**Kick-off memo: XY gantry stage for bench machines**

Builders of small inspection, dispensing and tray-handling machines ask us for a ready two-axis gantry stage. Today they assemble their own from loose axes and lose days on alignment. We plan 200 a year.

**What it must do**
- Carry 10 kg, centred on an upward tool face, over a level field of 400 × 400 mm.
- Reach 750 mm/s on each axis, and cross 400 mm fully loaded in 0.8 s.
- Repeat within 0.2 mm. The face may sink no more than 0.2 mm when loaded, anywhere in the field.

**What it must fit**
- The customer's flat, rigid table, with M6 bolts.
- Existing tool plates: four M5 on 92 × 77 mm, or four M5 on 30 × 56 mm.
- Tool face at most 150 mm above the table. Trays overhang it, so nothing may stand higher than the face.
- A table area of 900 × 900 mm, with everything that moves and all cable plugs.
- The customer's cabinet: 48 V for motors, 24 V for signals, M12 motor plugs and M8 signal plugs at table level.

**Use**
- Dry indoor halls, 10 to 40 °C, light dust, no chips or coolant.
- One technician lifts it onto the table: 15 kg at most.
- Guide play and drive tension must be adjustable on the installed stage with hand tools.

**Cost:** works cost of €1,500 at most, without the cabinet.

We are a small builder of motion equipment with our own machining, sheet metal work and assembly. Regular suppliers cover castings, forgings, mouldings, extrusions, ground stock, plating and catalogue drive parts.

---

## What 10 kg in 0.8 s asks for

At 750 mm/s, 400 mm takes 0.53 s. That leaves 0.27 s for the ramps, or 2.8 m/s². I call the base direction X and the beam direction Y. X moves the beam as well, about 16 kg with payload and rotating parts; Y moves about 10.9 kg. The ramps need 45 N and 31 N before friction. I want about twice that at speed, because an open-loop motor that is overloaded loses its place.

The supports stand 460 mm apart, so the load stays between them even 200 mm off centre. The nearer base carriage then takes 430/460, or 93 %, of the payload and of its inertia force.

## One module, used three times

Two modules lie on the table and a third lies across their carriages. Nearly the same parts serve all three, which suits 200 a year and the cost ceiling.

| Choice | Taken | Alternative | Why it loses |
|---|---|---|---|
| Drive | Toothed belt, 75 mm a turn | Screw, 10 mm lead | 4,500 rpm at 750 mm/s, against 600 |
| Guide | 6 mm rods backed by an aluminium profile | Two free 12 mm shafts | Over 550 mm they sag 0.8 mm under 100 N (FL³/48E·2I) |
| Guide | Grooved rollers on those rods | Ground rails with ball carriages | Precision that 0.2 mm doesn't need, on three axes, under a €1,500 ceiling |
| Second base side | Shaft from one motor | Undriven | At rated pull 79 N lags at 460 mm, or 36 N·m of yaw on rollers 62 mm apart |
| Motors | Steppers, direct | Servos with encoders | Cost; the level axes need only modest force |

The profile length is a sum: 420 mm between buffers, 116 mm of carriage, 4.4 mm of screw heads and 9.6 mm of buffers make 550 mm. End blocks and covers bring a module to 674 mm.

## Staying below the tray

The beam lies flat on 11 mm adapter plates, which puts the tool face 131 mm above the table. The Y motor's top is at 128.5 mm and the end blocks' at 126 mm. The X motor would touch the table if the profiles lay on it, so the feet lift them 2 mm and leave 1.5 mm under the motor.

The motors stand in line with their pulleys. The X motor ends 138 mm beyond its end block, which the 900 mm area allows, so no angle gear is needed.

## Belt, pulley and motor

The pulley has 15 teeth of HTD 5M, with a pitch radius of 11.94 mm. Its 27 mm flanges pass through the 28 mm bearing seats, so pulley, flanges and bearings go in as one set.

| Axis | Motor | Holding pull, torque/radius | Pull at 600 rpm | Needed |
|---|---|---|---|---|
| X | 2.0 N·m | 168 N, taken as 165 N | 100 N | 45 N |
| Y | 1.2 N·m | 100 N | 60 N | 31 N |

The motor couplings carry 4 N·m and the shaft couplings 6 N·m. One sixteenth of a step is 75/3,200 = 0.023 mm.

The synchronising line is 10 mm steel. With the load at the far side, where the Y motor hangs too, that side takes 100 N × (0.93 × 10.5 + 0.5 × 4.1 + 1.16 × 0.7)/16 = 79 N of the rated pull, or 0.9 N·m at the pulley. Over 460 mm that twists the line 0.0055 rad, or 0.07 mm at the belt, and mostly while accelerating. An 8 mm shaft would give 0.16 mm.

Each belt end lies in a toothed jaw under the carriage's cover strip. Two set screws press a pad on the belt's back, so the belt needs no holes and all its cords carry.

## Play and tension, reset in place

Four rollers grip the rods from outside. Two sit in eccentric bushes, turned from above with a 5 mm key, which then holds them while their axle screws are tightened from below. On the base carriages the bushes are on the outer side, under 8 mm holes in the adapters and clear of the beam. Belt tension is set by a screw in each carriage end.

## Ends of travel

Slot sensors switch at 150 mm and 203 mm from the middle. From the first, rated pull brakes the axis from 750 to 150 mm/s in 43 mm on X and 49 mm on Y. The second stops it within 2.5 mm, short of the buffers at 210 mm.

## Feeding the moving beam

A self-supporting flat cable, 16 × 4 mm, rolls at a radius of 31 mm beside the left module, in the space under the beam. It carries the Y motor's cores and the beam's sensor leads, and needs no chain. All leads end in M12 or M8 plugs on the table.

The cable's lower clamp is closed by two M3 screws, and the table takes only M6 bolts. So the clamp stands on a 3 mm steel plate with the M3 threads, and two M6 bolts hold the plate, 60 mm apart. It lies just past the module's foot, which would leave no room for the inner bolt.

## Materials and processes at 200 a year

| Pieces | Material | Process and what it asks |
|---|---|---|
| Profile | 6063 | Extruded: slots, screw ports and rod seats in one section; lips rolled over the rods |
| Feet, clamp jaws | 6063 | Extruded and sawn: constant section |
| Clamp pads | 6063 | Sawn flat bar |
| End blocks, carriages, adapters, belt clamps, motor mounts and plates | 6061 | Milled: no casting tools to pay off; rounded pocket corners |
| Pulleys | 6061 | Toothed bar, journals turned |
| Guide rods, synchronising shaft | Hardened shaft steel | Cut to length |
| Pulley shafts | C45 | Turned, knurled |
| Flanges, eccentrics | 11SMnPb30 | Turned |
| End covers, end plates, cover strips, sensor plates | 5052 | Laser cut flat |
| Flags, cable bracket, cable plate | DC01 | Laser cut; flags bent once |
| Buffers | TPU | Moulded, with a barbed peg |
| Wipers | Felt | Die cut |

Bought: motors, couplings, bearings, rollers, belts, sensors, cables, plugs and fasteners.

## Assembly and service

1. Fit rods and slot nuts to the profile, run on the carriage and take up its play.
2. Screw on the end blocks from inside, then slide in the pulley sets.
3. Clamp the belt, fit the cover strip, then tension the belt and fit the end covers.
4. Join the base modules by the shaft.
5. Lay on the beam. The adapters' tongues lie in its keyway and end against its end blocks, which sets the 460 mm span.
6. Square the beam, tighten the adapter screws, and clamp the shaft couplings last.
7. Add the X motor, sensors and cables, then bolt the stage and the flat cable's plate to the table.

The beam's belt is changed by taking off the tool, the cover strip and the end covers. For a base belt, the beam must come off first.

## Check against the brief

| Target | Verdict |
|---|---|
| 10 kg | On average 31 N along each roller's axle at rest, from 125 N on one carriage; uneven sharing and inertia add to it. Not shown until the most loaded roller is checked against its axial rating; roller life to be tested |
| 400 × 400 mm | Met: 406 mm between limit sensors |
| 750 mm/s | 600 rpm × 75 mm = 750 mm/s, with 100 N and 60 N there to overcome friction, which is to be measured |
| 400 mm in 0.8 s | 0.68 s at rated pull without friction; to be tested |
| Repeat 0.2 mm | To be tested |
| Sink 0.2 mm | About 0.06 mm for beam and base, taking half the stiffness of a 45 × 48 × 2 tube; rollers add to it; to be tested |
| Tool face 150 mm, nothing higher | Met: 131 mm, motor 2.5 mm lower |
| 900 × 900 mm | Met: about 820 × 780 mm with plugs |
| 15 kg | Met by estimate: 11.6 kg |
| Tool patterns, 48 V, 24 V, plugs | Met: M5 on 92 × 77 and 30 × 56 mm, 48 V motors, 24 V sensors, M12 and M8 plugs |
| M6 bolts to the table | Met: two in each foot and two in the plate under the flat cable's lower clamp |
| Adjustment in place | Met; the tool plate comes off to reach the beam carriage's bushes |
| Dry hall, light dust, 10 to 40 °C | Wipers clean the rods, but the belts are open; to be tested. Heat isn't covered yet: over 30 K the beam grows about 0.15 mm more than a steel table between the base modules; what that does to the rollers is to be worked out |
| €1,500 | Not costed; parts and hours must be added up before release. Steppers, roller guides, shared modules and ready-toothed bar serve it |

Weak spots, all still open:
- Without encoders, a lost step shows only at the next homing. If the buyer can't work with that, both motors need encoders.
- Slowing down within the 53 mm between the two sensors takes about 56 N of Y's 60 N at full load, so only 4 N and friction are in reserve there. Y needs a stronger motor, or slow-down sensors nearer the middle.
- The buffers are meant for a run-in at 150 mm/s, not at full speed. An axis that loses steps while braking, or coasts when the stop relay cuts the 48 V, could throw its load off the tray, and no buffer 4.8 mm long can prevent that: it brakes from 750 mm/s at 59 m/s² or more (v²/2s). So the manual must call for a guard round the machine that stops a thrown load of 10 kg, and forbid running the stage without it. The guard is no part of the stage; the customer has yet to be asked to build it with the machine, and there is no release before he agrees.
- No frame joins the two base modules, so the table must be flat and hold them parallel; how closely is to be worked out and put to the buyer.
- On the left module's sensor side the feet stand 260 mm apart instead of 400 mm, to clear the sensor plates; the sink with the load beyond them is to be worked out.

design.py (build123d, millimetres) builds the pieces and their assembly, and ends with product, the parts list, where each made piece names the folder of its shop programs. Its other words: bodies: what moves as one, the first standing still; joins: how the copies of a body hold; joints: a tree, each at 0 in the pose drawn; stops: copies that meet at the end of a range; couples: gears, screws, belts and cables; cables: drawn only; order: each copy with the way it comes from, and how far; show: about six seconds of the product at work; stands: false if it is held, hung or bolted down; mounted: what a wall, door or bench holds; carries: the load of its use; yearly: how many are made in a year; spec: the ratings, loads, sizes and flows of such a product; drives: what moves each axis; tools: tool points with their payload; tolerances: datums, sizes and fits that matter, by piece. Part 1 of 2:

FILE: design.py
"""An H-shaped XY gantry of three 45 mm belt modules.

In a module's own frame x runs along the profile, y across it, and z up from its underside.
"""
import math
from functools import cache

from build123d import *


# ---- Layout
PROFILE_L = 550
BASE_SPAN = 460
BEAM_AT = -38                   # the beam, from the middle of the base modules
TOOL_AT = -3                    # the tool carriage, from the middle of the beam
LIFT = 2                        # the feet hold the profiles off the table
PAYLOAD_KG = 10

# ---- Threads and screws
PITCH = {3: 0.5, 4: 0.7, 5: 0.8}
CLEARANCE = {3: 3.4, 4: 4.5, 5: 5.5}
COUNTERBORE = {4: 8, 5: 9}
CAP_HEAD = {4: (7, 3), 5: (8.5, 4)}                     # ISO 4762: across, key
BUTTON_HEAD = {3: (5.7, 2), 4: (7.6, 2.5)}              # ISO 7380: across, key
BUTTON_RISE = 0.55              # head height over thread size
SUNK_HEAD = 6.72                # ISO 10642 M3
DRILL_POINT = 0.3               # of the diameter, at 118 degrees
LEAD_IN = 0.5

# ---- End block and its cover
MODULE_W = 45
BLOCK_L, BLOCK_H, COVER_T = 60, 54, 2
AXLE_X, AXLE_Z = BLOCK_L / 2, 28
SIDE_HOLES = (40, 25)           # M4, about the pulley axis
COVER_HOLES = (34, 41)          # M4
COVER_THREAD = 9
BLOCK_WALL = 7                  # between profile and pulley pocket
POCKET_W, POCKET_Z, POCKET_R = 24, (3, 47), 6.5
BELT_SLOT_H, BELT_SLOT_R, BELT_SLOT_OFFSET = 7, 2.5, 11.3
BEARING_BORE, BEARING_D, BEARING_W, BEARING_RACE = 15, 28, 7, 19.2      # 6902, sealed
RING_T, RING_GROOVE_D, RING_GROOVE_W, RING_LAND = 1.2, 29.4, 1.3, 2.1   # DIN 472 for a 28 bore
BEARING_OUT = MODULE_W / 2 - RING_LAND - RING_GROOVE_W
BEARING_IN = BEARING_OUT - BEARING_W

# ---- Profile and guide rods
MODULE_L = PROFILE_L + 2 * (BLOCK_L + COVER_T)
PROFILE_H, PROFILE_WALL, PROFILE_R = 48, 2, 0.4
ROD_D, ROD_Y, ROD_Z = 6, 17, 43.5
ROD_SEAT_D = ROD_D + 0.2        # as extruded; the lips are rolled shut on the rod
ROD_SPIGOT = 4                  # the rods' ends locate the blocks
ROD_HOLE_D, ROD_HOLE_DEPTH = 6.3, ROD_SPIGOT + 0.5
LIP_Y, RIDGE_Y = ROD_Y + 0.8, 14.5
SHOULDER_Z = (36.5, 39.5)
BAND_Z, BAND_DEPTH = (23, 34.5), 0.6
FLUTE_Z, FLUTE_DEPTH, FLUTE_SLOPE = (20, 22), 1, 0.3    # between slot and band
CHANNEL_W, CHANNEL_Z = 25, (33, 44.8)
SLOT_OPEN, SLOT_W, SLOT_LIP, SLOT_DEPTH = 5.6, 8.6, 1.8, 6.6    # for DIN 557 M5 square nuts
SIDE_SLOT_Z = 13
BOTTOM_SLOT_Y = 14.5
KEYWAY_W = 12                   # in the underside, for the adapters' tongues
PORT_Y, PORT_Z, PORT_BOSS, PORT_THREAD = 6, (7.5, AXLE_Z), 8, 12        # M4 screw ports
NUT_AF, NUT_T = 8, 4
BUFFER_D, BUFFER_L, BUFFER_FOOT = 12, 4.8, 45
PEG_D, PEG_L, PEG_Z, BARB_D, BARB_L = 3, 5, 50.5, 3.6, 2

# ---- Belt (HTD 5M) and pulleys: 75 mm a turn
BELT_W, BELT_PITCH, BELT_BACK, BELT_CORD = 20, 5, 1.7, 0.57
TOOTH_R, TOOTH_H, TOOTH_ROOT_R = 1.5, 2.06, 0.43
TEETH = 15
LEAD = TEETH * BELT_PITCH
PITCH_R = LEAD / (2 * math.pi)
PULLEY_R = PITCH_R - BELT_CORD
PULLEY_W, PULLEY_X = 21, PROFILE_L / 2 + AXLE_X
GROOVE_DEPTH, GROOVE_D, GROOVE_TIP_R = 2.16, 3.12, 0.48     # HTD 5M
PULLEY_FLANK, JAW_FLANK = 15, 7     # degrees; a small pulley's grooves open wider, so that the teeth roll in
GROOVE_R = PULLEY_R - GROOVE_DEPTH + GROOVE_D / 2
FLANGE_D, FLANGE_T, FLANGE_FLARE, FLANGE_HUB_D = 27, 1.1, 0.3, 18       # they pass through the bearing seats
FLANGE_BORE, FLANGE_W, FLANGE_EDGE = BEARING_BORE + 0.05, BEARING_IN - PULLEY_W / 2, 0.3
JOURNAL_D, JOURNAL_END = BEARING_BORE + 0.01, BEARING_OUT
STUB_D, STUB_L = 10, 25
STUB_END = MODULE_W / 2 + STUB_L
PULLEY_BORE, KNURL_L = STUB_D - 0.02, 18                # a drive shaft is knurled under the teeth, and pressed in
JOURNAL_BORE = STUB_D + 0.5     # shaft and knurl pass clear through the journals, which keep their size
JOURNAL_FIT = [round(BEARING_BORE + over - JOURNAL_D, 3) for over in (0, 0.012)]    # for the 6902: k6, as near as turning holds it
BELT_LAND_Z = AXLE_Z + PULLEY_R

# ---- Carriage
CARRIAGE_L, CARRIAGE_W, CARRIAGE_Z = 110, 89, (30, 59)      # the tool face stands 2.5 above the motor and 5 above the blocks
END_PLATE_T = 3
END_SCREW_Y, END_SCREW_Z, END_THREAD = (21.5, 33), 52, 8
CORNER_HOLES, CORNER_THREAD = (92, 77), 9               # M5
INNER_HOLES = (30, 56)                                  # M5
FLAG_HOLE_Z = (33.5, 41)                                # M3
OIL_X, OIL_Z, OIL_THREAD = 50, 37.5, 7                  # M3
STRIP_W, STRIP_SEAT, STRIP_HOLES = 37, 3, (75, 29)
STRIP_T = 2.5                                           # it stays under the tool face at any sheet thickness
ROLLER_D, ROLLER_W, ROLLER_BORE, ROLLER_HUB_D, ROLLER_HUB_W, ROLLER_REACH = 17, 8, 5, 9, 9.75, 10.5     # SG15
ROLLER_PRELOAD, ROLLER_PLAY = 0.04, 0.015               # the eccentrics press the rollers onto the rods
ROLLER_X, ROLLER_Y = 31, ROD_Y + ROLLER_REACH
CEILING_Z = ROD_Z - ROLLER_W / 2 + ROLLER_HUB_W
ARCH_Y, ARCH_STEP_Y, ARCH_STEP_Z = 24, 18.5, 47.5
KEEL_W, KEEL_Z = 21, 42.5
BAY_L, BAY_Y, BAY_R = 84, 40, 6.5                       # a roller goes in from below, beside the profile
ECCENTRIC_D, ECCENTRIC_H, ECCENTRIC_THROW, ECCENTRIC_SEAT, ECCENTRIC_HOLE = 13, 8.2, 0.6, 8.5, 6.5
ECCENTRIC_OD = ECCENTRIC_D - 0.04
ECCENTRIC_KEY, ECCENTRIC_KEY_DEPTH = 5.1, 3             # for a 5 mm hex key
WIPER_T, WIPER_SEAT, WIPER_Y, WIPER_Z, WIPER_R = 8, 7.2, 31, 34, 2.5
WIPER_PRESS = 0.5
WINDOW_X, WINDOW_W, WINDOW_R = (7, 48), 23.7, 3.5       # room for the belt clamps
BRIDGE_W, BRIDGE_Z = 16.6, 48.5
BELT_END_X, JAW_TEETH = 10, 7
JAW_L = JAW_TEETH * BELT_PITCH
JAW_X, JAW_Z, JAW_PLAY = BELT_END_X + JAW_L / 2, 35.5, 0.25             # its middle and its underside
CLAMP_L, CLAMP_W, CLAMP_Z, CLAMP_R = 30, 23.5, (34, CARRIAGE_Z[1] - STRIP_SEAT - 0.2), 0.5
CLAMP_X = [JAW_X - CLAMP_L / 2, JAW_X + CLAMP_L / 2]
PAD_T, PAD_Z = 3, BELT_LAND_Z + BELT_BACK               # on the belt's back
CLAMP_GAP, CLAMP_NECK = BELT_W + 0.6, 14                # a T-slot; its cheeks keep jaw, belt and pad in line
BELT_PASS = 1.1                                         # the belt's teeth pass so far over the jaw's while the screws are slack
CLAMP_ROOF_Z = PAD_Z + PAD_T + TOOTH_H + BELT_PASS
PAD_SCREW_X, PAD_SCREW_L = [JAW_X - CLAMP_L / 4, JAW_X + CLAMP_L / 4], 10                   # M4
TAIL_X, TAIL_W, TAIL_R = 2.5, 16, 2.2
TENSION_Z, TENSION_L = 50, 20   # each clamp can be set 2.5 in and 1.5 out
RELIEF_D, RELIEF_DEPTH = 5, 5   # in the blocks: the tension screw stays free when the buffers give

# ---- Adapter plates and feet
ADAPTER_L, ADAPTER_W, ADAPTER_T, ADAPTER_R = 108, PROFILE_L - BASE_SPAN, 11, 1.5
TONGUE_W, TONGUE_H, TONGUE_EDGE = KEYWAY_W - 0.2, 1.5, 0.3
BEAM_SCREW_SPAN, BEAM_SCREW_GRIP = 60, 4
ADAPTER_SCREW_GRIP = 6
KEY_HOLE_D = 8                  # over the eccentrics
BEAM_Z = CARRIAGE_Z[1] + ADAPTER_T
FOOT_L, FOOT_W, FOOT_H, FOOT_LEG, FOOT_SOLE, FOOT_R = 80, 21, 20, 4, 5, 1.5
FOOT_TOE = 4                    # the profile stands on it
FOOT_X, FOOT_SCREW_SPAN = 200, 42
SENSOR_FOOT_X = 130             # on the side that carries the sensors
FOOT_HOLE_D, FOOT_HOLE_SPAN, FOOT_HOLE_Y = 6.6, 62, 14

# ---- Motor mounts, motors (NEMA 23) and couplings
MOUNT_L, MOUNT_H, MOUNT_W, MOUNT_BASE_W, MOUNT_BASE_T, MOUNT_WEB, MOUNT_R = 54, 52, 41, 50, 6, 8, 1
MOUNT_BORE, SPIGOT_D, SPIGOT_L = 20, BEARING_D - 0.05, 1.8
WEB_Y = (MOUNT_H - MOUNT_WEB) / 2
WEB_SCREW_SPAN, WEB_THREAD, PLATE_GRIP = 24, 10, 3.5                    # M4
DOWEL_D, DOWEL_L, DOWEL_DEPTH = 3, 10, 6
PLATE_W, PLATE_T, PLATE_R = 57, 8, 4
MOTOR_W, MOTOR_HOLES, PILOT_D, PILOT_L = 57, 47.14, 38.1, 1.6           # NEMA 23
PILOT_BORE = PILOT_D + 0.05
MOTOR_FLANGE, MOTOR_BELL, MOTOR_FLAT = 5, 10, 36
Y_MOTOR_L = 56
X_MOTOR_L = 76
MOTOR_SHAFT_D, MOTOR_SHAFT_L, ROTOR_D, GLAND_L = 8, 21, 30, 3
MOTOR_AT = MOUNT_L + PLATE_T
HUB_L, DISC_GAP = 18, 5
COUPLING_L = 2 * HUB_L + DISC_GAP
SHAFT_COUPLING_D, SHAFT_COUPLING_AT = 38, 3.5
MOTOR_COUPLING_D, MOTOR_COUPLING_AT = 32, 12
HUB_SCREW_Y, HUB_SCREW_Z, HUB_SEAT, HUB_SLIT = 10, 5, 5, 1.2
SHAFT_GAP = 2
SHAFT_L = BASE_SPAN - MODULE_W - 2 * (STUB_L + SHAFT_GAP)

# ---- Travel, each way from the middle: the axes work over 400 mm
# Each end has two sensors. At the first, the controller brakes from 750 to 150 mm/s, which with the payload takes 43 mm on X
# (16 kg, rated 100 N) and 49 mm on Y (10.9 kg, rated 60 N). At the second it stops the axis within 2.5 mm, 4.5 short of the buffers.
SLOW_AT, LIMIT_AT = 150, 203    # the slow-down sensor at the minus end is also home
STROKE = PROFILE_L / 2 - BUFFER_L - CARRIAGE_L / 2 - END_PLATE_T - 4 * BUTTON_RISE      # to the buffers

# ---- Sensors, on the far side of the left module and of the beam
VANE_Z, VANE_W, VANE_R = 21, 11, 3      # the vane clears fork and screw heads by 1.75 or more
FLAG_L, FLAG_T, FLAG_TOP, FLAG_KNEE, FLAG_TOP_L = 90, 1.5, 45, 31, 20   # a sensor stays covered as far as the buffers
SENSOR_X = [at + FLAG_L / 2 for at in (SLOW_AT, LIMIT_AT)]
SENSOR_L, SENSOR_W, SENSOR_FORK, SENSOR_H, SENSOR_BASE, SENSOR_GAP, SENSOR_REACH = 16, 13.6, 7, 14, 4.5, 5, 7.5
SENSOR_HOLE_X, SENSOR_HOLE_SPAN = 11.5, 7
SENSOR_PINS, SENSOR_PLUG = (5, 7, 2), (8, 10, 4)                        # long, wide, thick
SENSOR_PLATE_X, SENSOR_PLATE_Z, SENSOR_PLATE_T, SENSOR_SCREW_X = (177, 273), (7.5, 27.5), 4, (210, 267)

# ---- Wiring, beside the left module
MOTOR_CABLE_D, LEAD_D = 6, 3
LEAD_OFF, LEAD_Z, FOOT_LEAD_Z = 2.7, 2.8, 7             # a clipped lead: off its wall, and its height on a profile and on a foot
LEAD_CLIP_X = ((-60, -15, 30), (-135, -45, 45, 135))    # left module, beam
FOOT_CLIP_X, CLIP_L = SENSOR_FOOT_X + 10, 10
WEB_CLIP_AT, LEAD_ROUND = (15, 27), 27                  # under the Y motor's mount; across the leads' turn behind the clamp
FLAT_T, FLAT_W, FLAT_SQUEEZE, LOOP_SPARE = 4, 16, 0.3, 12       # the flat cable; so much stays straight at the upper clamp
GRIP_L, GRIP_BASE, GRIP_H, GRIP_SCREW_SPAN, GRIP_THREAD = 44, 2, 9.3, 37, 7.5       # its two clamps
GRIP_Z = GRIP_BASE + (FLAT_T - FLAT_SQUEEZE) / 2
BRACKET_T, BRACKET_REACH, BRACKET_EDGE = 3, 46, 5       # holds the upper clamp under the Y motor
LOOP_X, LOOP_Y = MODULE_W / 2 + MOUNT_L + PLATE_T / 2 + BRACKET_REACH, PULLEY_X - BASE_SPAN / 2     # the upper clamp, from the left carriage
LOOP_Z = BEAM_Z + AXLE_Z - PLATE_W / 2 - BRACKET_T - GRIP_Z
FIXED_END_X = 180                       # the lower clamp, past the foot
CABLE_PLATE_L, CABLE_PLATE_W, CABLE_PLATE_SPAN = 74, 16, 60             # under the lower clamp, held to the table by two M6
MOTOR_SOCKET, MOTOR_PINS, MOTOR_LEAD_PLUG_L = (14, 8), (11.6, 5.2, 7), 14           # on the Y motor
PLUG_SQUEEZE = 0.05                     # across a crimp plug's width: it holds by friction
M12_PLUG_D, M8_PLUG_D = 20, 10          # the leads end in plugs on the table
PLUGS_Y, MOTOR_PLUG_X, SENSOR_PLUG_X = 145, 220, (114, 128, 186, 200)

SIDES = (-1, 1)
UP = (Align.CENTER, Align.CENTER, Align.MIN)
DOWN = (Align.CENTER, Align.CENTER, Align.MAX)
CUT = Mode.SUBTRACT


def grid(spans):
    return [(i * spans[0] / 2, j * spans[1] / 2) for i in SIDES for j in SIDES]


def facing(origin, way):
    """A place whose z points that way; its x lies along x, or along y if the way is x."""
    return Location(Plane(origin, x_dir=(0, 1, 0) if way[0] else (1, 0, 0), z_dir=way))


def bored(d, depth):
    Cylinder(d / 2, depth, align=DOWN, mode=CUT)


def drilled(d, depth):
    bored(d, depth)
    with Locations((0, 0, -depth)):
        Cone(0, d / 2, DRILL_POINT * d, align=DOWN, mode=CUT)


def drill_depth(size, thread):
    return thread + 3 * PITCH[size]


def tapped(size, thread):
    """A blind thread, with the core hole three pitches deeper."""
    bored(size, thread)
    drilled(size - PITCH[size], drill_depth(size, thread))


def lead_in(d, size=LEAD_IN):
    Cone(d / 2, d / 2 + size, size, align=DOWN, mode=CUT)


def both_halves(half):
    return half + [(-y, z) for y, z in reversed(half)]


# ---------------------------------------------------------------- Profile and rods

def profile_section(seat_d):
    side, boss = MODULE_W / 2, PORT_BOSS / 2
    slot_back, slot_top = side - SLOT_DEPTH - PROFILE_WALL, SIDE_SLOT_Z + SLOT_W / 2 + PROFILE_WALL
    inner, web = side - BAND_DEPTH - PROFILE_WALL, CHANNEL_W / 2 + PROFILE_WALL
    ceiling, floor = CHANNEL_Z[0] - PROFILE_WALL, SLOT_DEPTH + PROFILE_WALL
    with BuildSketch() as section:
        Polygon(*both_halves([
            (KEYWAY_W / 2, PROFILE_WALL), (KEYWAY_W / 2, 0), (side, 0),
            (side, FLUTE_Z[0]), (side - FLUTE_DEPTH, FLUTE_Z[0] + FLUTE_SLOPE), (side - FLUTE_DEPTH, FLUTE_Z[1] - FLUTE_SLOPE), (side, FLUTE_Z[1]),
            (side, BAND_Z[0]), (side - BAND_DEPTH, BAND_Z[0] + BAND_DEPTH), (side - BAND_DEPTH, BAND_Z[1] - BAND_DEPTH), (side, BAND_Z[1]),
            (side, SHOULDER_Z[0]), (LIP_Y, SHOULDER_Z[1]), (LIP_Y, PROFILE_H), (RIDGE_Y, PROFILE_H),
            (CHANNEL_W / 2, CHANNEL_Z[1]), (CHANNEL_W / 2, CHANNEL_Z[0])]), align=None)
        # The belt returns through this chamber
        Polygon(*both_halves([
            (PORT_Y - boss, 2 * PROFILE_WALL), (PORT_Y - boss, PORT_Z[0] + boss - 2), (PORT_Y - boss + 2, PORT_Z[0] + boss),
            (PORT_Y + boss - 2, PORT_Z[0] + boss), (PORT_Y + boss + 1, floor), (slot_back, floor), (slot_back, slot_top),
            (inner, slot_top), (inner, SHOULDER_Z[0] - 1), (ROD_Y - 1, SHOULDER_Z[1] - 1.5), (web, SHOULDER_Z[1] - 1.5), (web, ceiling),
            (PORT_Y + boss, ceiling), (PORT_Y + boss, PORT_Z[1] - boss + 2), (PORT_Y + boss - 2, PORT_Z[1] - boss),
            (PORT_Y - boss + 2, PORT_Z[1] - boss), (PORT_Y - boss, PORT_Z[1] - boss + 2), (PORT_Y - boss, ceiling)]), align=None, mode=CUT)
        with Locations(*[Pos(s * BOTTOM_SLOT_Y, 0) for s in SIDES], *[Pos(s * side, SIDE_SLOT_Z) * Rot(0, 0, s * 90) for s in SIDES]):
            Polygon(*both_halves([(SLOT_OPEN / 2, 0), (SLOT_OPEN / 2, SLOT_LIP), (SLOT_W / 2, SLOT_LIP), (SLOT_W / 2, SLOT_DEPTH)]), align=None, mode=CUT)
        fillet(section.vertices(), PROFILE_R)
        with Locations([(s * ROD_Y, ROD_Z) for s in SIDES]):
            Circle(seat_d / 2, mode=CUT)
        with Locations(PORTS):
            Circle((4 - PITCH[4]) / 2, mode=CUT)
    return section.sketch


PORTS = [(s * PORT_Y, z) for z in PORT_Z for s in SIDES]


def make_profile(seat_d=ROD_D):
    with BuildPart() as profile:
        extrude(Plane.YZ * profile_section(seat_d), PROFILE_L / 2, both=True)
        with Locations([facing((end * PROFILE_L / 2, y, z), (end, 0, 0)) for end in SIDES for y, z in PORTS]):
            bored(4, PORT_THREAD)
    return profile.part


def round_bar(d, length):
    with BuildPart() as bar:
        Cylinder(d / 2, length)
        chamfer(bar.edges().filter_by(GeomType.CIRCLE), LEAD_IN)
    return bar.part


def make_guide_rod():
    return round_bar(ROD_D, PROFILE_L + 2 * ROD_SPIGOT)


def make_synchronising_shaft():
    return round_bar(STUB_D, SHAFT_L)


def make_buffer():
    """Saddles the rod's end; z points away from the block, y up from the profile's top."""
    saddle, leg = ROD_Y - RIDGE_Y + 0.3, PROFILE_H - BUFFER_FOOT
    with BuildPart() as buffer:
        with Locations((0, -0.2, 0)):
            Cone(BUFFER_D / 2, BUFFER_D / 2 - 0.1, BUFFER_L, align=UP)
        fillet(buffer.edges().sort_by(Axis.Z)[-1], 1.5)
        with BuildSketch():
            Polygon(*both_halves([(BUFFER_D, -BUFFER_D), (BUFFER_D, -leg), (saddle + 1.8, -leg), (saddle, 0.1)]), align=None)
        extrude(amount=BUFFER_L, taper=-1, mode=CUT)
        with Locations((0, PEG_Z - PROFILE_H, 0)):
            Cone(PEG_D / 2 + 0.1, PEG_D / 2 + 0.15, PEG_L - BARB_L, align=DOWN)
            with Locations((0, 0, -PEG_L)):
                Cone(PEG_D / 2 - 0.2, BARB_D / 2, BARB_L, align=UP)
    return buffer.part


# ---------------------------------------------------------------- End blocks, pulleys and belt

BLOCK_SIDE_HOLES = [(AXLE_X + x, AXLE_Z + z) for x, z in grid(SIDE_HOLES)]
BLOCK_COVER_HOLES = [(y, BLOCK_H / 2 + z) for y, z in grid(COVER_HOLES)]


def make_end_block():
    """x = 0 bears on the profile's end."""
    with BuildPart() as block:
        Box(BLOCK_L, MODULE_W, BLOCK_H, align=(Align.MIN, Align.CENTER, Align.MIN))
        chamfer(block.edges().filter_by(Axis.X), LEAD_IN)
        with BuildSketch(Plane.YZ.offset(BLOCK_WALL)), Locations((0, sum(POCKET_Z) / 2)):
            RectangleRounded(POCKET_W, POCKET_Z[1] - POCKET_Z[0], POCKET_R)
        extrude(amount=BLOCK_L, mode=CUT)
        with BuildSketch(Plane.YZ):
            with Locations([(0, AXLE_Z + s * BELT_SLOT_OFFSET) for s in SIDES]):
                RectangleRounded(POCKET_W, BELT_SLOT_H, BELT_SLOT_R)
            with Locations(PORTS):
                Circle(CLEARANCE[4] / 2)
        extrude(amount=BLOCK_WALL, mode=CUT)
        for side in SIDES:
            with Locations(facing((AXLE_X, side * MODULE_W / 2, AXLE_Z), (0, side, 0))):
                bored(BEARING_D, MODULE_W / 2)
                lead_in(BEARING_D)
                with Locations((0, 0, -RING_LAND)):
                    bored(RING_GROOVE_D, RING_GROOVE_W)
                with GridLocations(*SIDE_HOLES, 2, 2):
                    bored(4, MODULE_W / 2)
            with Locations(facing((0, side * ROD_Y, ROD_Z), (-1, 0, 0))):
                bored(ROD_HOLE_D, ROD_HOLE_DEPTH)
                lead_in(ROD_HOLE_D, 0.3)
            with Locations(facing((0, side * ROD_Y, PEG_Z), (-1, 0, 0))):
                drilled(PEG_D, PEG_L + LEAD_IN)
        with Locations(facing((0, 0, TENSION_Z), (-1, 0, 0))):
            drilled(RELIEF_D, RELIEF_DEPTH)
        with Locations([facing((BLOCK_L, y, z), (1, 0, 0)) for y, z in BLOCK_COVER_HOLES]):
            tapped(4, COVER_THREAD)
    return block.part


def make_end_cover():
    with BuildPart() as cover:
        with BuildSketch():
            RectangleRounded(MODULE_W, BLOCK_H, 1)
            with GridLocations(*COVER_HOLES, 2, 2):
                Circle(CLEARANCE[4] / 2, mode=CUT)
        extrude(amount=COVER_T)
    return cover.part


def groove(flank):
    """The room for one HTD tooth, open toward +x; the origin is the centre of its round bottom."""
    slope, r = math.radians(flank), GROOVE_D / 2
    foot = Vector(-r * math.sin(slope), r * math.cos(slope))
    mouth = foot + Vector(math.cos(slope), math.sin(slope)) * r
    with BuildSketch() as room:
        with BuildLine():
            sides = Polyline(foot, mouth, (mouth.X, -mouth.Y), (foot.X, -foot.Y))
            ThreePointArc(sides @ 1, (-r, 0), sides @ 0)
        make_face()
    return room.sketch


def pulley_section():
    room = groove(PULLEY_FLANK)
    with BuildSketch() as section:
        Circle(PULLEY_R)
        with PolarLocations(GROOVE_R, TEETH):
            add(room, mode=CUT)
        fillet([v for v in section.vertices() if math.isclose(math.hypot(v.X, v.Y), PULLEY_R, abs_tol=1e-4)], GROOVE_TIP_R)
    return section.sketch


def make_idler_pulley():
    """A length of HTD 5M pulley bar, with a journal turned at each end."""
    with BuildPart() as pulley:
        Cylinder(JOURNAL_D / 2, 2 * JOURNAL_END)
        chamfer(pulley.edges().filter_by(GeomType.CIRCLE), LEAD_IN)
        extrude(pulley_section(), PULLEY_W / 2, both=True)
    return pulley.part


def make_drive_pulley():
    """The idler, reamed for its shaft under the teeth."""
    idler = make_idler_pulley()
    with BuildPart() as pulley:
        add(idler)
        for side in SIDES:
            with Locations(facing((0, 0, side * JOURNAL_END), (0, 0, side))):
                bored(PULLEY_BORE, JOURNAL_END)
                lead_in(PULLEY_BORE)
                drilled(JOURNAL_BORE, JOURNAL_END - PULLEY_W / 2)
    return pulley.part


def pulley_shaft(back):
    """z = 0 is the middle of the pulley and of the knurl; back: how far it reaches on the other side from its stub."""
    with BuildPart() as shaft:
        with Locations((0, 0, -back)):
            Cylinder(STUB_D / 2, back + STUB_END, align=UP)
        chamfer(shaft.edges().filter_by(GeomType.CIRCLE), LEAD_IN)
    return shaft.part


def make_drive_shaft():
    return pulley_shaft(JOURNAL_END)


def make_double_shaft():
    return pulley_shaft(STUB_END)


def make_pulley_flange():
    """z = 0 lies against the pulley's teeth; the bearing's inner ring is pressed up to its hub."""
    with BuildPart() as flange:
        with BuildSketch(Plane.XZ):
            Polygon((FLANGE_BORE / 2, FLANGE_EDGE), (FLANGE_BORE / 2 + FLANGE_EDGE, 0), (PULLEY_R, 0), (FLANGE_D / 2, FLANGE_FLARE), (FLANGE_D / 2, FLANGE_T),
                    (FLANGE_HUB_D / 2, FLANGE_T), (FLANGE_HUB_D / 2, FLANGE_W), (FLANGE_BORE / 2, FLANGE_W), align=None)
        revolve(axis=Axis.Z)
    return flange.part


BELT_TEETH = round((4 * PULLEY_X + LEAD) / BELT_PITCH)


def on_belt(tooth, along=0, depth=0):
    """x and z of a point of the belt: along it from a tooth's middle, and in from its land. Teeth count from the +x clamp of a base carriage."""
    run, way = PULLEY_X + BEAM_AT + BELT_END_X + (tooth + 0.5) * BELT_PITCH + along, 1
    while run > 2 * PULLEY_X + LEAD / 2:
        run, way = run - 2 * PULLEY_X - LEAD / 2, -way
    turn, r = max(run - 2 * PULLEY_X, 0) / PITCH_R, PULLEY_R - depth
    return way * (min(run - PULLEY_X, PULLEY_X) + r * math.sin(turn)), AXLE_Z + way * r * math.cos(turn)


@cache
def belt_inside():
    """The toothed side: root fillet, crown, root fillet and land, tooth after tooth."""
    reach, drop = TOOTH_R + TOOTH_ROOT_R, TOOTH_H - TOOTH_R - TOOTH_ROOT_R
    foot, turn = math.sqrt(reach ** 2 - drop ** 2), math.acos(-drop / reach)
    root = [(TOOTH_ROOT_R * math.sin(part * turn) - foot, TOOTH_ROOT_R * (1 - math.cos(part * turn))) for part in (0, 0.5, 1)]
    form = [*root, (0, TOOTH_H), *[(-along, depth) for along, depth in root[::-1]], (BELT_PITCH / 2, 0)]
    points = [Vector(on_belt(tooth, *spot)) for tooth in range(BELT_TEETH) for spot in form]
    return Face(Wire([Edge.make_line(a, c) if (b - a).cross(c - a).length < 1e-3 else Edge.make_three_point_arc(a, b, c)
                      for a, b, c in zip(points[::2], points[1::2], points[2::2] + points[:1])]))


def make_belt():
    # The belt is cut from a roll and ends in the two clamps; the short gap between them is drawn closed
    inside = belt_inside()
    with BuildPart() as belt:
        with BuildSketch(Plane.XZ.offset(-BELT_W / 2)):
            with Locations((0, AXLE_Z)):
                SlotCenterToCenter(2 * PULLEY_X, 2 * (PULLEY_R + BELT_BACK))
            add(inside, mode=CUT)
        extrude(amount=BELT_W)
    return belt.part


# ---------------------------------------------------------------- Carriage

FIXED_ROLLERS = [(s * ROLLER_X, ROLLER_Y) for s in SIDES]
SET_ROLLERS = [(s * ROLLER_X, -ROLLER_Y) for s in SIDES]
ECCENTRICS = [(s * (ROLLER_X + ECCENTRIC_THROW), -ROLLER_Y) for s in SIDES]
END_SCREWS = [(s * y, END_SCREW_Z) for s in SIDES for y in END_SCREW_Y]


def make_carriage():
    bottom, top = CARRIAGE_Z
    with BuildPart() as carriage:
        with BuildSketch(Plane.YZ):
            Polygon(*both_halves([
                (KEEL_W / 2, KEEL_Z), (KEEL_W / 2, CEILING_Z), (ARCH_STEP_Y, CEILING_Z), (ARCH_STEP_Y, ARCH_STEP_Z), (ARCH_Y, ARCH_STEP_Z),
                (ARCH_Y, bottom), (CARRIAGE_W / 2, bottom), (CARRIAGE_W / 2, top - LEAD_IN), (CARRIAGE_W / 2 - LEAD_IN, top),
                (STRIP_W / 2, top), (STRIP_W / 2, top - STRIP_SEAT)]), align=None)
        extrude(amount=CARRIAGE_L / 2, both=True)
        # Roller bays
        with BuildSketch(Plane.XY.offset(bottom)), Locations([(0, s * (BAY_Y + KEEL_W / 2) / 2) for s in SIDES]):
            RectangleRounded(BAY_L, BAY_Y - KEEL_W / 2, BAY_R)
        extrude(amount=CEILING_Z - bottom, mode=CUT)
        # Windows for the belt clamps, and the bridge that their tails lie on
        with BuildSketch(Plane.XY.offset(top)), Locations([(s * sum(WINDOW_X) / 2, 0) for s in SIDES]):
            RectangleRounded(WINDOW_X[1] - WINDOW_X[0], WINDOW_W, WINDOW_R)
        extrude(amount=bottom - top, mode=CUT)
        with BuildSketch(Plane.XY.offset(top)):
            Rectangle(2 * (WINDOW_X[0] + WINDOW_R), BRIDGE_W)
        extrude(amount=BRIDGE_Z - top, mode=CUT)
        with Locations((0, 0, top)):
            with GridLocations(*CORNER_HOLES, 2, 2):
                tapped(5, CORNER_THREAD)
            with Locations(grid(INNER_HOLES) + FIXED_ROLLERS):
                bored(5, top - CEILING_Z)
            with Locations(ECCENTRICS):
                bored(ECCENTRIC_D, ECCENTRIC_SEAT)
                bored(ECCENTRIC_HOLE, top - CEILING_Z)
                lead_in(ECCENTRIC_D, 0.3)
            with GridLocations(*STRIP_HOLES, 2, 2):
                bored(3, top - CEILING_Z)
        for end in SIDES:
            with BuildSketch(Plane.YZ.offset(end * CARRIAGE_L / 2)), Locations([(s * (WIPER_Y + ARCH_STEP_Y) / 2, (WIPER_Z + ARCH_STEP_Z) / 2) for s in SIDES]):
                RectangleRounded(WIPER_Y - ARCH_STEP_Y, ARCH_STEP_Z - WIPER_Z, WIPER_R)
            extrude(amount=-end * WIPER_SEAT, mode=CUT)
            with Locations([facing((end * CARRIAGE_L / 2, y, z), (end, 0, 0)) for y, z in END_SCREWS]):
                tapped(4, END_THREAD)
            with Locations(facing((end * CARRIAGE_L / 2, 0, TENSION_Z), (end, 0, 0))):
                bored(4, CARRIAGE_L / 2 - WINDOW_X[1])
        for side in SIDES:
            with Locations([facing((0, side * CARRIAGE_W / 2, z), (0, side, 0)) for z in FLAG_HOLE_Z]):
                bored(3, CARRIAGE_W / 2 - BAY_Y)
            with Locations([facing((end * OIL_X, side * CARRIAGE_W / 2, OIL_Z), (0, side, 0)) for end in SIDES]):
                bored(3, OIL_THREAD)
                bored(3 - PITCH[3], CARRIAGE_W / 2 - ARCH_Y)
    return carriage.part


def make_end_plate():
    """x across the carriage, y up from the profile's underside."""
    bottom, top = CARRIAGE_Z
    with BuildPart() as plate:
        with BuildSketch() as outline:
            Polygon(*both_halves([
                (BELT_W / 2, KEEL_Z + 1), (RIDGE_Y - 1, PROFILE_H + 0.8), (ARCH_STEP_Y, PROFILE_H + 0.8), (ROD_Y + ROD_D - 2, ROD_Z + 2),
                (ARCH_Y, SHOULDER_Z[0] + 1), (ARCH_Y, bottom), (CARRIAGE_W / 2, bottom), (CARRIAGE_W / 2, top)]), align=None)
            fillet(outline.vertices(), 1)
            with Locations(END_SCREWS + [(0, TENSION_Z)]):
                Circle(CLEARANCE[4] / 2, mode=CUT)
        extrude(amount=END_PLATE_T)
    return plate.part


def make_cover_strip():
    with BuildPart() as strip:
        with BuildSketch():
            RectangleRounded(CARRIAGE_L - 0.4, STRIP_W - 0.4, 1)
        extrude(amount=STRIP_T)
        with Locations((0, 0, STRIP_T)), GridLocations(*STRIP_HOLES, 2, 2):
            bored(CLEARANCE[3], STRIP_T)
            lead_in(CLEARANCE[3], (SUNK_HEAD - CLEARANCE[3]) / 2)
    return strip.part


def make_eccentric():
    """A key turns it from above and holds it while the axle screw is tightened from below."""
    with BuildPart() as bush:
        Cylinder(ECCENTRIC_OD / 2, ECCENTRIC_H, align=UP)
        chamfer(bush.edges().filter_by(GeomType.CIRCLE), 0.3)
        with Locations((-ECCENTRIC_THROW, 0, ECCENTRIC_H)):
            bored(5, ECCENTRIC_H)
            key_socket(0, ECCENTRIC_KEY, ECCENTRIC_KEY_DEPTH)
    return bush.part


def make_wiper():
    """Oiled felt, drawn a little into its rod; x across the carriage, y up."""
    with BuildPart() as wiper:
        with BuildSketch() as outline:
            Polygon((ARCH_Y, WIPER_Z), (WIPER_Y, WIPER_Z), (WIPER_Y, ARCH_STEP_Z), (ARCH_STEP_Y, ARCH_STEP_Z),
                    (ARCH_STEP_Y, SHOULDER_Z[1] + 0.5), (ARCH_Y, SHOULDER_Z[0]), align=None)
            fillet(outline.vertices().group_by(Axis.X)[-1], WIPER_R)
            with Locations((ROD_Y, ROD_Z)):
                Circle(ROD_D / 2 - WIPER_PRESS, mode=CUT)
        extrude(amount=WIPER_T / 2, both=True)
    return wiper.part


def clamp_outline():
    inner, outer = CLAMP_X
    with BuildSketch() as outline:
        Polygon(*[(x, y) for y, x in both_halves([(TAIL_W / 2, TAIL_X), (TAIL_W / 2, inner), (CLAMP_W / 2, inner), (CLAMP_W / 2, outer)])[::-1]], align=None)
        fillet([v for v in outline.vertices() if math.isclose(v.X, inner) and math.isclose(abs(v.Y), TAIL_W / 2)], TAIL_R)
        fillet(outline.vertices().group_by(Axis.X)[-1], CLAMP_R)
    return outline.sketch


def make_belt_clamp():
    """Jaw, belt and pad lie in its T-slot. It slides between bridge and cover strip; the belt draws it against its tension screw."""
    bottom, top = CLAMP_Z
    with BuildPart() as clamp:
        extrude(Plane.XY.offset(bottom) * clamp_outline(), top - bottom, dir=(0, 0, 1))
        with Locations((0, 0, BRIDGE_Z)):
            Box(2 * CLAMP_X[0], CLAMP_W, top, align=DOWN, mode=CUT)
        with BuildSketch(Plane.YZ):
            Polygon(*both_halves([(CLAMP_NECK / 2, bottom), (CLAMP_NECK / 2, JAW_Z), (CLAMP_GAP / 2, JAW_Z), (CLAMP_GAP / 2, CLAMP_ROOF_Z)]), align=None)
        extrude(amount=CLAMP_X[1], mode=CUT)
        with Locations([(x, 0, top) for x in PAD_SCREW_X]):
            bored(4, top - CLAMP_ROOF_Z)
    return clamp.part


def jaw_section():
    """HTD 5M clamping bar; x along the belt from the carriage's middle, y up."""
    room = groove(JAW_FLANK)
    with BuildSketch() as section:
        with Locations((JAW_X, CLAMP_Z[0])):
            Rectangle(JAW_L, BELT_LAND_Z - CLAMP_Z[0], align=(Align.CENTER, Align.MIN))
            Rectangle(CLAMP_L + 2 * JAW_PLAY, JAW_Z - CLAMP_Z[0], align=(Align.CENTER, Align.MIN), mode=CUT)
        with Locations([(BELT_END_X + (k + 0.5) * BELT_PITCH, BELT_LAND_Z - GROOVE_DEPTH + GROOVE_D / 2) for k in range(JAW_TEETH)]):
            add(room, rotation=90, mode=CUT)
        fillet(section.vertices().group_by(Axis.Y)[-1].sort_by(Axis.X)[1:-1], GROOVE_TIP_R)
        fillet(section.vertices().group_by(Axis.Y)[0], PROFILE_R)
    return section.sketch


def make_clamp_jaw():
    """x across the belt, y along it. It lies on the lips of the clamp's T-slot; the ribs at its ends hook over them and take the belt's pull."""
    with BuildPart() as jaw:
        extrude(Plane.YZ * jaw_section(), BELT_W / 2, both=True)
    return jaw.part


def make_clamp_pad():
    """Two set screws press it on the belt's back, and the belt's teeth into the jaw."""
    with BuildPart() as pad:
        Box(CLAMP_L, BELT_W, PAD_T, align=UP)
    return pad.part


# ---------------------------------------------------------------- Adapters, feet, motor mounts

BEAM_SCREWS = grid((2 * BOTTOM_SLOT_Y, BEAM_SCREW_SPAN))
WEB_SCREWS = grid((WEB_SCREW_SPAN, 2 * WEB_Y))
DOWELS = [(0, s * WEB_Y) for s in SIDES]
GRIP_SCREW_X = [s * GRIP_SCREW_SPAN / 2 for s in SIDES]


def make_adapter():
    """Its tongue lies in the beam's keyway, which squares it, and ends against the beam's end block, which sets the span."""
    crest = ADAPTER_T + TONGUE_H
    with BuildPart() as adapter:
        with BuildSketch(Plane.XZ):
            Polygon(*both_halves([
                (ADAPTER_L / 2, 0), (ADAPTER_L / 2, ADAPTER_T - LEAD_IN), (ADAPTER_L / 2 - LEAD_IN, ADAPTER_T),
                (TONGUE_W / 2, ADAPTER_T), (TONGUE_W / 2, crest - TONGUE_EDGE), (TONGUE_W / 2 - TONGUE_EDGE, crest)]), align=None)
        extrude(amount=ADAPTER_W / 2, both=True)
        with BuildSketch():
            RectangleRounded(ADAPTER_L, ADAPTER_W, ADAPTER_R)
        extrude(amount=crest, mode=Mode.INTERSECT)
        with Locations((0, 0, ADAPTER_T)), GridLocations(*CORNER_HOLES, 2, 2):
            bored(CLEARANCE[5], ADAPTER_T)
            bored(COUNTERBORE[5], ADAPTER_T - ADAPTER_SCREW_GRIP)
        with Locations([facing((x, y, 0), (0, 0, -1)) for x, y in BEAM_SCREWS]):
            bored(CLEARANCE[5], ADAPTER_T)
            bored(COUNTERBORE[5], ADAPTER_T - BEAM_SCREW_GRIP)
        with Locations([(x, y, ADAPTER_T) for x, y in ECCENTRICS]):
            bored(KEY_HOLE_D, ADAPTER_T)
    return adapter.part


def foot_section():
    """x out from the profile's side, y up from the table."""
    with BuildSketch() as section:
        Polygon((-FOOT_TOE, 0), (FOOT_W, 0), (FOOT_W, FOOT_SOLE), (FOOT_LEG, FOOT_SOLE), (FOOT_LEG, FOOT_H), (0, FOOT_H), (0, LIFT), (-FOOT_TOE, LIFT), align=None)
        fillet(section.vertices().sort_by_distance((FOOT_LEG, FOOT_SOLE, 0))[0], FOOT_R)
        fillet([v for v in section.vertices() if v.X in (-FOOT_TOE, FOOT_W) or v.Y == FOOT_H], LEAD_IN)
    return section.sketch


def make_foot():
    with BuildPart() as foot:
        extrude(Plane.YZ * foot_section(), FOOT_L / 2, both=True)
        with Locations([facing((s * FOOT_SCREW_SPAN / 2, FOOT_LEG, LIFT + SIDE_SLOT_Z), (0, 1, 0)) for s in SIDES]):
            bored(CLEARANCE[5], FOOT_LEG)
        with Locations([(s * FOOT_HOLE_SPAN / 2, FOOT_HOLE_Y, FOOT_SOLE) for s in SIDES]):
            bored(FOOT_HOLE_D, FOOT_SOLE)
    return foot.part


def make_motor_mount():
    """z along the shaft, from the block's side; the webs lie above and below the coupling."""
    with BuildPart() as mount:
        with BuildSketch():
            RectangleRounded(MOUNT_BASE_W, MOUNT_H, MOUNT_R)
        extrude(amount=MOUNT_BASE_T)
        with BuildSketch(Plane.XY.offset(MOUNT_BASE_T)), Locations(DOWELS):
            Rectangle(MOUNT_W, MOUNT_WEB)
        extrude(amount=MOUNT_L - MOUNT_BASE_T)
        Cylinder(SPIGOT_D / 2, SPIGOT_L, align=DOWN)
        chamfer(mount.edges().sort_by(Axis.Z)[0], 0.3)
        with Locations((0, 0, MOUNT_BASE_T)):
            bored(MOUNT_BORE, MOUNT_BASE_T + SPIGOT_L)
            with GridLocations(*SIDE_HOLES, 2, 2):
                bored(CLEARANCE[4], MOUNT_BASE_T)
        with Locations((0, 0, MOUNT_L)):
            with Locations(WEB_SCREWS):
                tapped(4, WEB_THREAD)
            with Locations(DOWELS):
                bored(DOWEL_D - 0.02, DOWEL_DEPTH)
                drilled(DOWEL_D - 0.2, DOWEL_DEPTH + 1)
    return mount.part


def make_motor_plate():
    """Its top is the NEMA 23 face."""
    with BuildPart() as plate:
        with BuildSketch():
            RectangleRounded(PLATE_W, PLATE_W, PLATE_R)
            Circle(PILOT_BORE / 2, mode=CUT)
            with GridLocations(MOTOR_HOLES, MOTOR_HOLES, 2, 2):
                Circle(4 / 2, mode=CUT)
            with Locations(WEB_SCREWS):
                Circle(CLEARANCE[4] / 2, mode=CUT)
            with Locations(DOWELS):
                Circle((DOWEL_D + 0.03) / 2, mode=CUT)
        extrude(amount=PLATE_T)
        with Locations((0, 0, PLATE_T)):
            lead_in(PILOT_BORE)
            with Locations(WEB_SCREWS):
                bored(COUNTERBORE[4], PLATE_T - PLATE_GRIP)
        # In the lower edge, for the cable bracket
        with Locations([facing((x, PLATE_W / 2, PLATE_T / 2), (0, 1, 0)) for x in GRIP_SCREW_X]):
            tapped(3, GRIP_THREAD)
    return plate.part


# ---------------------------------------------------------------- Sensor plates, flags, wiring

SENSOR_HOLES = [(x - SENSOR_HOLE_X, VANE_Z + s * SENSOR_HOLE_SPAN / 2) for x in SENSOR_X for s in SIDES]


def make_sensor_plate():
    """Carries the two sensors of one end, and is turned over for the other; x from the profile's middle, y up from its underside."""
    with BuildPart() as plate:
        with BuildSketch():
            with Locations((sum(SENSOR_PLATE_X) / 2, sum(SENSOR_PLATE_Z) / 2)):
                RectangleRounded(SENSOR_PLATE_X[1] - SENSOR_PLATE_X[0], SENSOR_PLATE_Z[1] - SENSOR_PLATE_Z[0], 1.5)
            with Locations([(x, SIDE_SLOT_Z) for x in SENSOR_SCREW_X]):
                Circle(CLEARANCE[5] / 2, mode=CUT)
            with Locations(SENSOR_HOLES):
                Circle(3 / 2, mode=CUT)
        extrude(amount=SENSOR_PLATE_T)
    return plate.part


def make_flag():
    """y = 0 bears on the carriage's side; the vane turns in under it."""
    low = VANE_Z - FLAG_T / 2
    with BuildPart() as flag:
        with BuildSketch(Plane.YZ) as section:
            Polygon((FLAG_T - VANE_W, low), (FLAG_T, low), (FLAG_T, FLAG_TOP), (0, FLAG_TOP), (0, low + FLAG_T), (FLAG_T - VANE_W, low + FLAG_T), align=None)
            fillet(section.vertices().sort_by_distance((FLAG_T, low, 0))[0], 2 * FLAG_T)
            fillet(section.vertices().sort_by_distance((0, low + FLAG_T, 0))[0], FLAG_T)
        extrude(amount=FLAG_L / 2, both=True)
        with BuildSketch(Plane.XZ):
            Polygon(*both_halves([(FLAG_L / 2, low), (FLAG_L / 2, FLAG_KNEE), (FLAG_TOP_L / 2, FLAG_TOP)]), align=None)
            with Locations([(0, z) for z in FLAG_HOLE_Z]):
                Circle(CLEARANCE[3] / 2, mode=CUT)
        extrude(amount=VANE_W, both=True, mode=Mode.INTERSECT)
        fillet(flag.edges().filter_by(Axis.Z).group_by(Axis.Y)[0], VANE_R)
    return flag.part


BRACKET_THREADS = [(x, -BRACKET_REACH) for x in GRIP_SCREW_X]


def make_cable_bracket():
    """z = 0 lies on the motor plate's lower edge; it reaches along the motor, toward -y."""
    with BuildPart() as bracket:
        with BuildSketch():
            with Locations((0, -BRACKET_REACH / 2)):
                RectangleRounded(GRIP_SCREW_SPAN + 2 * BRACKET_EDGE, BRACKET_REACH + 2 * BRACKET_EDGE, BRACKET_EDGE)
            with Locations([(x, 0) for x in GRIP_SCREW_X]):
                Circle(CLEARANCE[3] / 2, mode=CUT)
            with Locations(BRACKET_THREADS):
                Circle(3 / 2, mode=CUT)
        extrude(amount=BRACKET_T)
    return bracket.part


def make_cable_plate():
    """Lies on the table under the lower clamp, and takes its screws; the M6 bolts stand beyond the clamp's ends."""
    with BuildPart() as plate:
        with BuildSketch():
            RectangleRounded(CABLE_PLATE_L, CABLE_PLATE_W, 2)
            with Locations([(x, 0) for x in GRIP_SCREW_X]):
                Circle(3 / 2, mode=CUT)
            with Locations([(s * CABLE_PLATE_SPAN / 2, 0) for s in SIDES]):
                Circle(FOOT_HOLE_D / 2, mode=CUT)
        extrude(amount=BRACKET_T)
    return plate.part


# ---------------------------------------------------------------- Bought parts

def key_socket(top, key, depth):
    with Locations((0, 0, top)):
        add(Solid.extrude(Face(Wire.make_polygon([Vector(key / math.sqrt(3), 0).rotate(Axis.Z, 60 * k) for k in range(6)])), (0, 0, -depth)), mode=CUT)


@cache
def make_cap_screw(size, length):
    across, key = CAP_HEAD[size]
    with BuildPart() as screw:
        Cylinder(across / 2, size, align=UP)
        chamfer(screw.edges().sort_by(Axis.Z)[-1], size / 12)
        Cylinder(size / 2, length, align=DOWN)
        key_socket(size, key, size / 2)
    return screw.part


@cache
def make_button_screw(size, length):
    (across, key), rise = BUTTON_HEAD[size], BUTTON_RISE * size
    with BuildPart() as screw:
        with BuildSketch(Plane.XZ):
            with BuildLine():
                rim = Polyline((0.4 * size, rise), (0, rise), (0, -length), (size / 2, -length), (size / 2, 0), (across / 2, 0), (across / 2, 0.15 * rise))
                RadiusArc(rim @ 1, rim @ 0, -size)
            make_face()
        revolve(axis=Axis.Z)
        key_socket(rise, key, size / 3)
    return screw.part


def make_sunk_screw(size, length):
    with BuildPart() as screw:
        Cone(size / 2, SUNK_HEAD / 2, (SUNK_HEAD - size) / 2, align=DOWN)
        Cylinder(size / 2, length, align=DOWN)
        key_socket(0, 2, 1.1)
    return screw.part


def make_set_screw(size, length):
    with BuildPart() as screw:
        Cylinder(size / 2, length, align=DOWN)
        chamfer(screw.edges().sort_by(Axis.Z)[0], 0.45)
        key_socket(0, size / 2, 2.5)
    return screw.part


def make_lock_nut():
    with BuildPart() as nut:
        with BuildSketch():
            RegularPolygon(7 / 2, 6, major_radius=False)
            Circle(4 / 2, mode=CUT)
        extrude(amount=2)
    return nut.part


def make_slot_nut():
    with BuildPart() as nut:
        with BuildSketch():
            RectangleRounded(NUT_AF, NUT_AF, LEAD_IN)
            Circle(5 / 2, mode=CUT)
        extrude(amount=-NUT_T)
    return nut.part


def make_dowel():
    with BuildPart() as dowel:
        Cylinder(DOWEL_D / 2, DOWEL_L, align=UP)
        chamfer(dowel.edges().filter_by(GeomType.CIRCLE), 0.3)
    return dowel.part


def make_ring(bore, outside, width):
    with BuildPart() as ring:
        Cylinder(outside / 2, width, align=UP)
        Cylinder(bore / 2, width, align=UP, mode=CUT)
    return ring.part


def make_bore_ring():
    with BuildPart() as ring:
        with BuildSketch():
            Circle(RING_GROOVE_D / 2)
            with Locations((0, 0.6)):
                Circle(RING_GROOVE_D / 2 - 2.3, mode=CUT)
            with GridLocations(8, 0, 2, 1), Locations((0, 11.3)):
                Circle(2.3)
                Circle(1, mode=CUT)
            with Locations((0, RING_GROOVE_D / 2)):
                Rectangle(6, 4.6, mode=CUT)
        extrude(amount=RING_T)
    return ring.part


def make_roller():
    with BuildPart() as roller:
        Cylinder(ROLLER_D / 2, ROLLER_W)
        Torus(ROLLER_REACH + ROLLER_PRELOAD + 0.1, ROD_D / 2 + 0.1, mode=CUT)
        Cylinder(ROLLER_HUB_D / 2 + ROLLER_PLAY, ROLLER_W, mode=CUT)
        with Locations([facing((0, 0, s * ROLLER_W / 2), (0, 0, s)) for s in SIDES]):
            bored(ROLLER_D - 3.5, 0.3)
    return roller.part


def make_coupling_hub(d, bore):
    """z = 0 is the outer end; the screw draws the slit shut."""
    with BuildPart() as hub:
        Cylinder(d / 2, HUB_L, align=UP)
        chamfer(hub.edges().filter_by(GeomType.CIRCLE), 0.8)
        with Locations((0, 0, HUB_L)):
            bored(bore, HUB_L)
            with PolarLocations(d / 2 - 5, 2, 225, 90, endpoint=True):
                bored(4.5, HUB_L)
        Box(HUB_SLIT, d, 2 * HUB_SCREW_Z + HUB_SLIT, align=(Align.CENTER, Align.MIN, Align.MIN), mode=CUT)
        with Locations((0, 0, 2 * HUB_SCREW_Z)):
            Box(d, d, HUB_SLIT, align=(Align.MIN, Align.MIN, Align.MIN), mode=CUT)
        with Locations(facing((d / 2, HUB_SCREW_Y, HUB_SCREW_Z), (1, 0, 0))):
            bored(7.5, d / 2 - HUB_SEAT)
            bored(CLEARANCE[4], d / 2)
            bored(4, d)
    return hub.part


def make_coupling_disc(d):
    """The steel diaphragm with its four bolts and their spacers."""
    with BuildPart() as disc:
        Cylinder(d / 2 - 1.5, 0.6)
        Cylinder(STUB_D / 2 + 2, 0.6, mode=CUT)
        with PolarLocations(d / 2 - 5, 4, 45):
            Cylinder(3.5, DISC_GAP)
    return disc.part


def motor_section():
    with BuildSketch() as section:
        Rectangle(MOTOR_W, MOTOR_W)
        with GridLocations(MOTOR_W, MOTOR_W, 2, 2):
            RectangleRounded(MOTOR_W - MOTOR_FLAT, MOTOR_W - MOTOR_FLAT, 5, mode=CUT)
        fillet([v for v in section.vertices() if math.isclose(max(abs(v.X), abs(v.Y)), MOTOR_W / 2)], 1.5)
    return section.sketch

def make_motor_flange():
    """z = 0 is the mounting face; the motor lies above it."""
    with BuildPart() as flange:
        with BuildSketch():
            RectangleRounded(MOTOR_W, MOTOR_W, PLATE_R)
            with GridLocations(MOTOR_HOLES, MOTOR_HOLES, 2, 2):
                Circle(5 / 2, mode=CUT)
        extrude(amount=MOTOR_FLANGE)
        Cylinder(PILOT_D / 2, PILOT_L, align=DOWN)
        Hole(MOTOR_SHAFT_D / 2 + 0.03)
    return flange.part


def make_stator(length):
    with BuildPart() as stator:
        extrude(Plane.XY.offset(MOTOR_FLANGE) * motor_section(), length - MOTOR_FLANGE - MOTOR_BELL)
        Hole(ROTOR_D / 2 + 0.2, length)
    return stator.part


LEAD_OUT = facing((0, MOTOR_W / 2 + GLAND_L, -MOTOR_BELL / 2), (0, 1, 0))

PLUG_IN = Pos(0, (MOTOR_W + MOTOR_SOCKET[1]) / 2, -1 - MOTOR_PINS[2])


def keyed(wide, thick):
    """The section of a plug; one corner is cut off, so that it goes in one way only."""
    with BuildSketch() as section:
        Rectangle(wide, thick)
        chamfer(section.vertices().sort_by_distance((wide, thick, 0))[0], thick / 3)
    return section.sketch


def make_motor_bell(socket=False):
    """z = 0 is the motor's back; on its +y side is the sleeve of its lead, or a socket that opens toward the back."""
    with BuildPart() as bell:
        extrude(motor_section(), -MOTOR_BELL)
        chamfer(bell.edges().group_by(Axis.Z)[-1], 0.8)
        with PolarLocations(22, 4):
            bored(6, 1.5)
        if socket:
            with Locations((0, PLUG_IN.position.Y, -1)):
                Box(*MOTOR_SOCKET, MOTOR_BELL - 1, align=DOWN)
            extrude(PLUG_IN * keyed(*MOTOR_PINS[:2]), MOTOR_PINS[2], dir=(0, 0, 1), mode=CUT)
        else:
            with Locations(LEAD_OUT):
                Cylinder(MOTOR_CABLE_D / 2 + 1, GLAND_L, align=DOWN)
        with Locations((0, 0, -MOTOR_BELL / 2)):
            bored(MOTOR_SHAFT_D + 0.06, MOTOR_BELL / 2)
    return bell.part


def make_rotor(length):
    with BuildPart() as rotor:
        with Locations((0, 0, -MOTOR_SHAFT_L)):
            Cylinder(MOTOR_SHAFT_D / 2, MOTOR_SHAFT_L + length - MOTOR_BELL / 2 - 0.1, align=UP)
        chamfer(rotor.edges().sort_by(Axis.Z)[0], LEAD_IN)
        with Locations((0, 0, MOTOR_FLANGE + 0.1)):
            Cylinder(ROTOR_D / 2, length - MOTOR_FLANGE - MOTOR_BELL - 0.2, align=UP)
    return rotor.part


def make_motor_lead_plug():
    with BuildPart() as plug:
        extrude(keyed(MOTOR_PINS[0] + PLUG_SQUEEZE, MOTOR_PINS[1]), MOTOR_LEAD_PLUG_L, dir=(0, 0, 1))
    return plug.part


ON_PINS = facing((SENSOR_L, 0, SENSOR_BASE / 2), (1, 0, 0))


def make_sensor():
    """Stands on z = 0; the vane runs along x through its fork, and its connector points to +x."""
    with BuildPart() as sensor:
        Box(SENSOR_FORK, SENSOR_W, SENSOR_H, align=UP)
        Box(SENSOR_L, SENSOR_W, SENSOR_BASE, align=(Align.MIN, Align.CENTER, Align.MIN))
        extrude(ON_PINS * keyed(*SENSOR_PINS[1:]), SENSOR_PINS[0], dir=(1, 0, 0))
        with Locations((0, 0, SENSOR_H)):
            Box(SENSOR_FORK, SENSOR_GAP, SENSOR_REACH, align=DOWN, mode=CUT)
        with Locations([(SENSOR_HOLE_X, s * SENSOR_HOLE_SPAN / 2, SENSOR_BASE) for s in SIDES]):
            bored(3.2, SENSOR_BASE)
    return sensor.part


def make_sensor_plug():
    with BuildPart() as plug:
        Box(*SENSOR_PLUG[1:], SENSOR_PLUG[0], align=UP)
        extrude(keyed(SENSOR_PINS[1] - PLUG_SQUEEZE, SENSOR_PINS[2]), SENSOR_PINS[0], dir=(0, 0, 1), mode=CUT)
    return plug.part


def cable_plug(d, thread, grip, nut):
    """The lead enters at z = 0; the coupling nut at the other end has a keyed bore."""
    with BuildPart() as plug:
        Cylinder(0.85 * d / 2, grip, align=UP)
        chamfer(plug.edges().sort_by(Axis.Z)[0], 0.15 * d)
        with Locations((0, 0, grip)):
            Cylinder(d / 2, nut, align=UP)
        with Locations((0, 0, grip + nut)):
            bored(thread, 0.75 * thread)
            with Locations((thread / 2, 0, 0)):
                Cylinder(thread / 12, 0.75 * thread, align=DOWN)
    return plug.part


def make_motor_plug():
    return cable_plug(M12_PLUG_D, 12, 32, 14)


def make_sensor_lead_plug():
    return cable_plug(M8_PLUG_D, 8, 24, 10)


def make_cable_clamp():
    """Stands on z = 0; the flat cable runs along y. Base and bar are drawn as one, screwed shut on the cable"""
    with BuildPart() as clamp:
        with BuildSketch():
            RectangleRounded(GRIP_L, PLATE_T, 1)
            with Locations([(x, 0) for x in GRIP_SCREW_X]):
                Circle(CLEARANCE[3] / 2, mode=CUT)
        extrude(amount=GRIP_H)
        with BuildSketch(Plane.XZ), Locations((0, GRIP_Z)):
            SlotOverall(FLAT_W + 1, FLAT_T - FLAT_SQUEEZE)
        extrude(amount=PLATE_T, both=True, mode=CUT)
    return clamp.part


def make_lead_clip():
    """Stuck on z = 0; the lead runs along x, at its lower edge."""
    low = LEAD_D / 2 + 0.9
    with BuildPart() as clip:
        with BuildSketch(Plane.YZ):
            with Locations((low, 0)):
                Rectangle(9.5, 1, align=(Align.MAX, Align.MIN))
            Rectangle(2 * low, LEAD_OFF, align=(Align.CENTER, Align.MIN))
            with Locations((0, LEAD_OFF)):
                Circle(low)
                Circle(LEAD_D / 2 + 0.1, mode=CUT)
        extrude(amount=CLIP_L / 2, both=True)
    return clip.part


# ---------------------------------------------------------------- Where everything goes

LEFT, RIGHT, BEAM = range(3)
MODULES = [Pos(s * BASE_SPAN / 2, 0, LIFT) * Rot(0, 0, 90) for s in SIDES] + [Pos(0, BEAM_AT, LIFT + BEAM_Z)]
CARRIAGE_AT = (BEAM_AT, BEAM_AT, TOOL_AT)
CARRIAGES = [module * Pos(at, 0, 0) for module, at in zip(MODULES, CARRIAGE_AT)]
DRIVE_END = (1, 1, -1)
ENDS = [Rot(0, 0, 180), Rot(0, 0, 0)]
FLIP = Rot(180, 0, 0)
# The left carriage is turned round, so that both base carriages have their eccentrics outward
TURNED = [CARRIAGES[LEFT] * ENDS[0], *CARRIAGES[RIGHT:]]


def each(frames, places):
    return [frame * place for frame in frames for place in places]


def on_side(x, z, side=1, out=0):
    """On a profile's side: z points out of it."""
    return facing((x, side * (MODULE_W / 2 + out), z), (0, side, 0))


def from_end(end, x, y, z):
    """At that end of a module, on a face that looks along +y, with the piece's x toward the module's middle."""
    return Location(Plane((end * x, y, z), x_dir=(-end, 0, 0), z_dir=(0, 1, 0)))
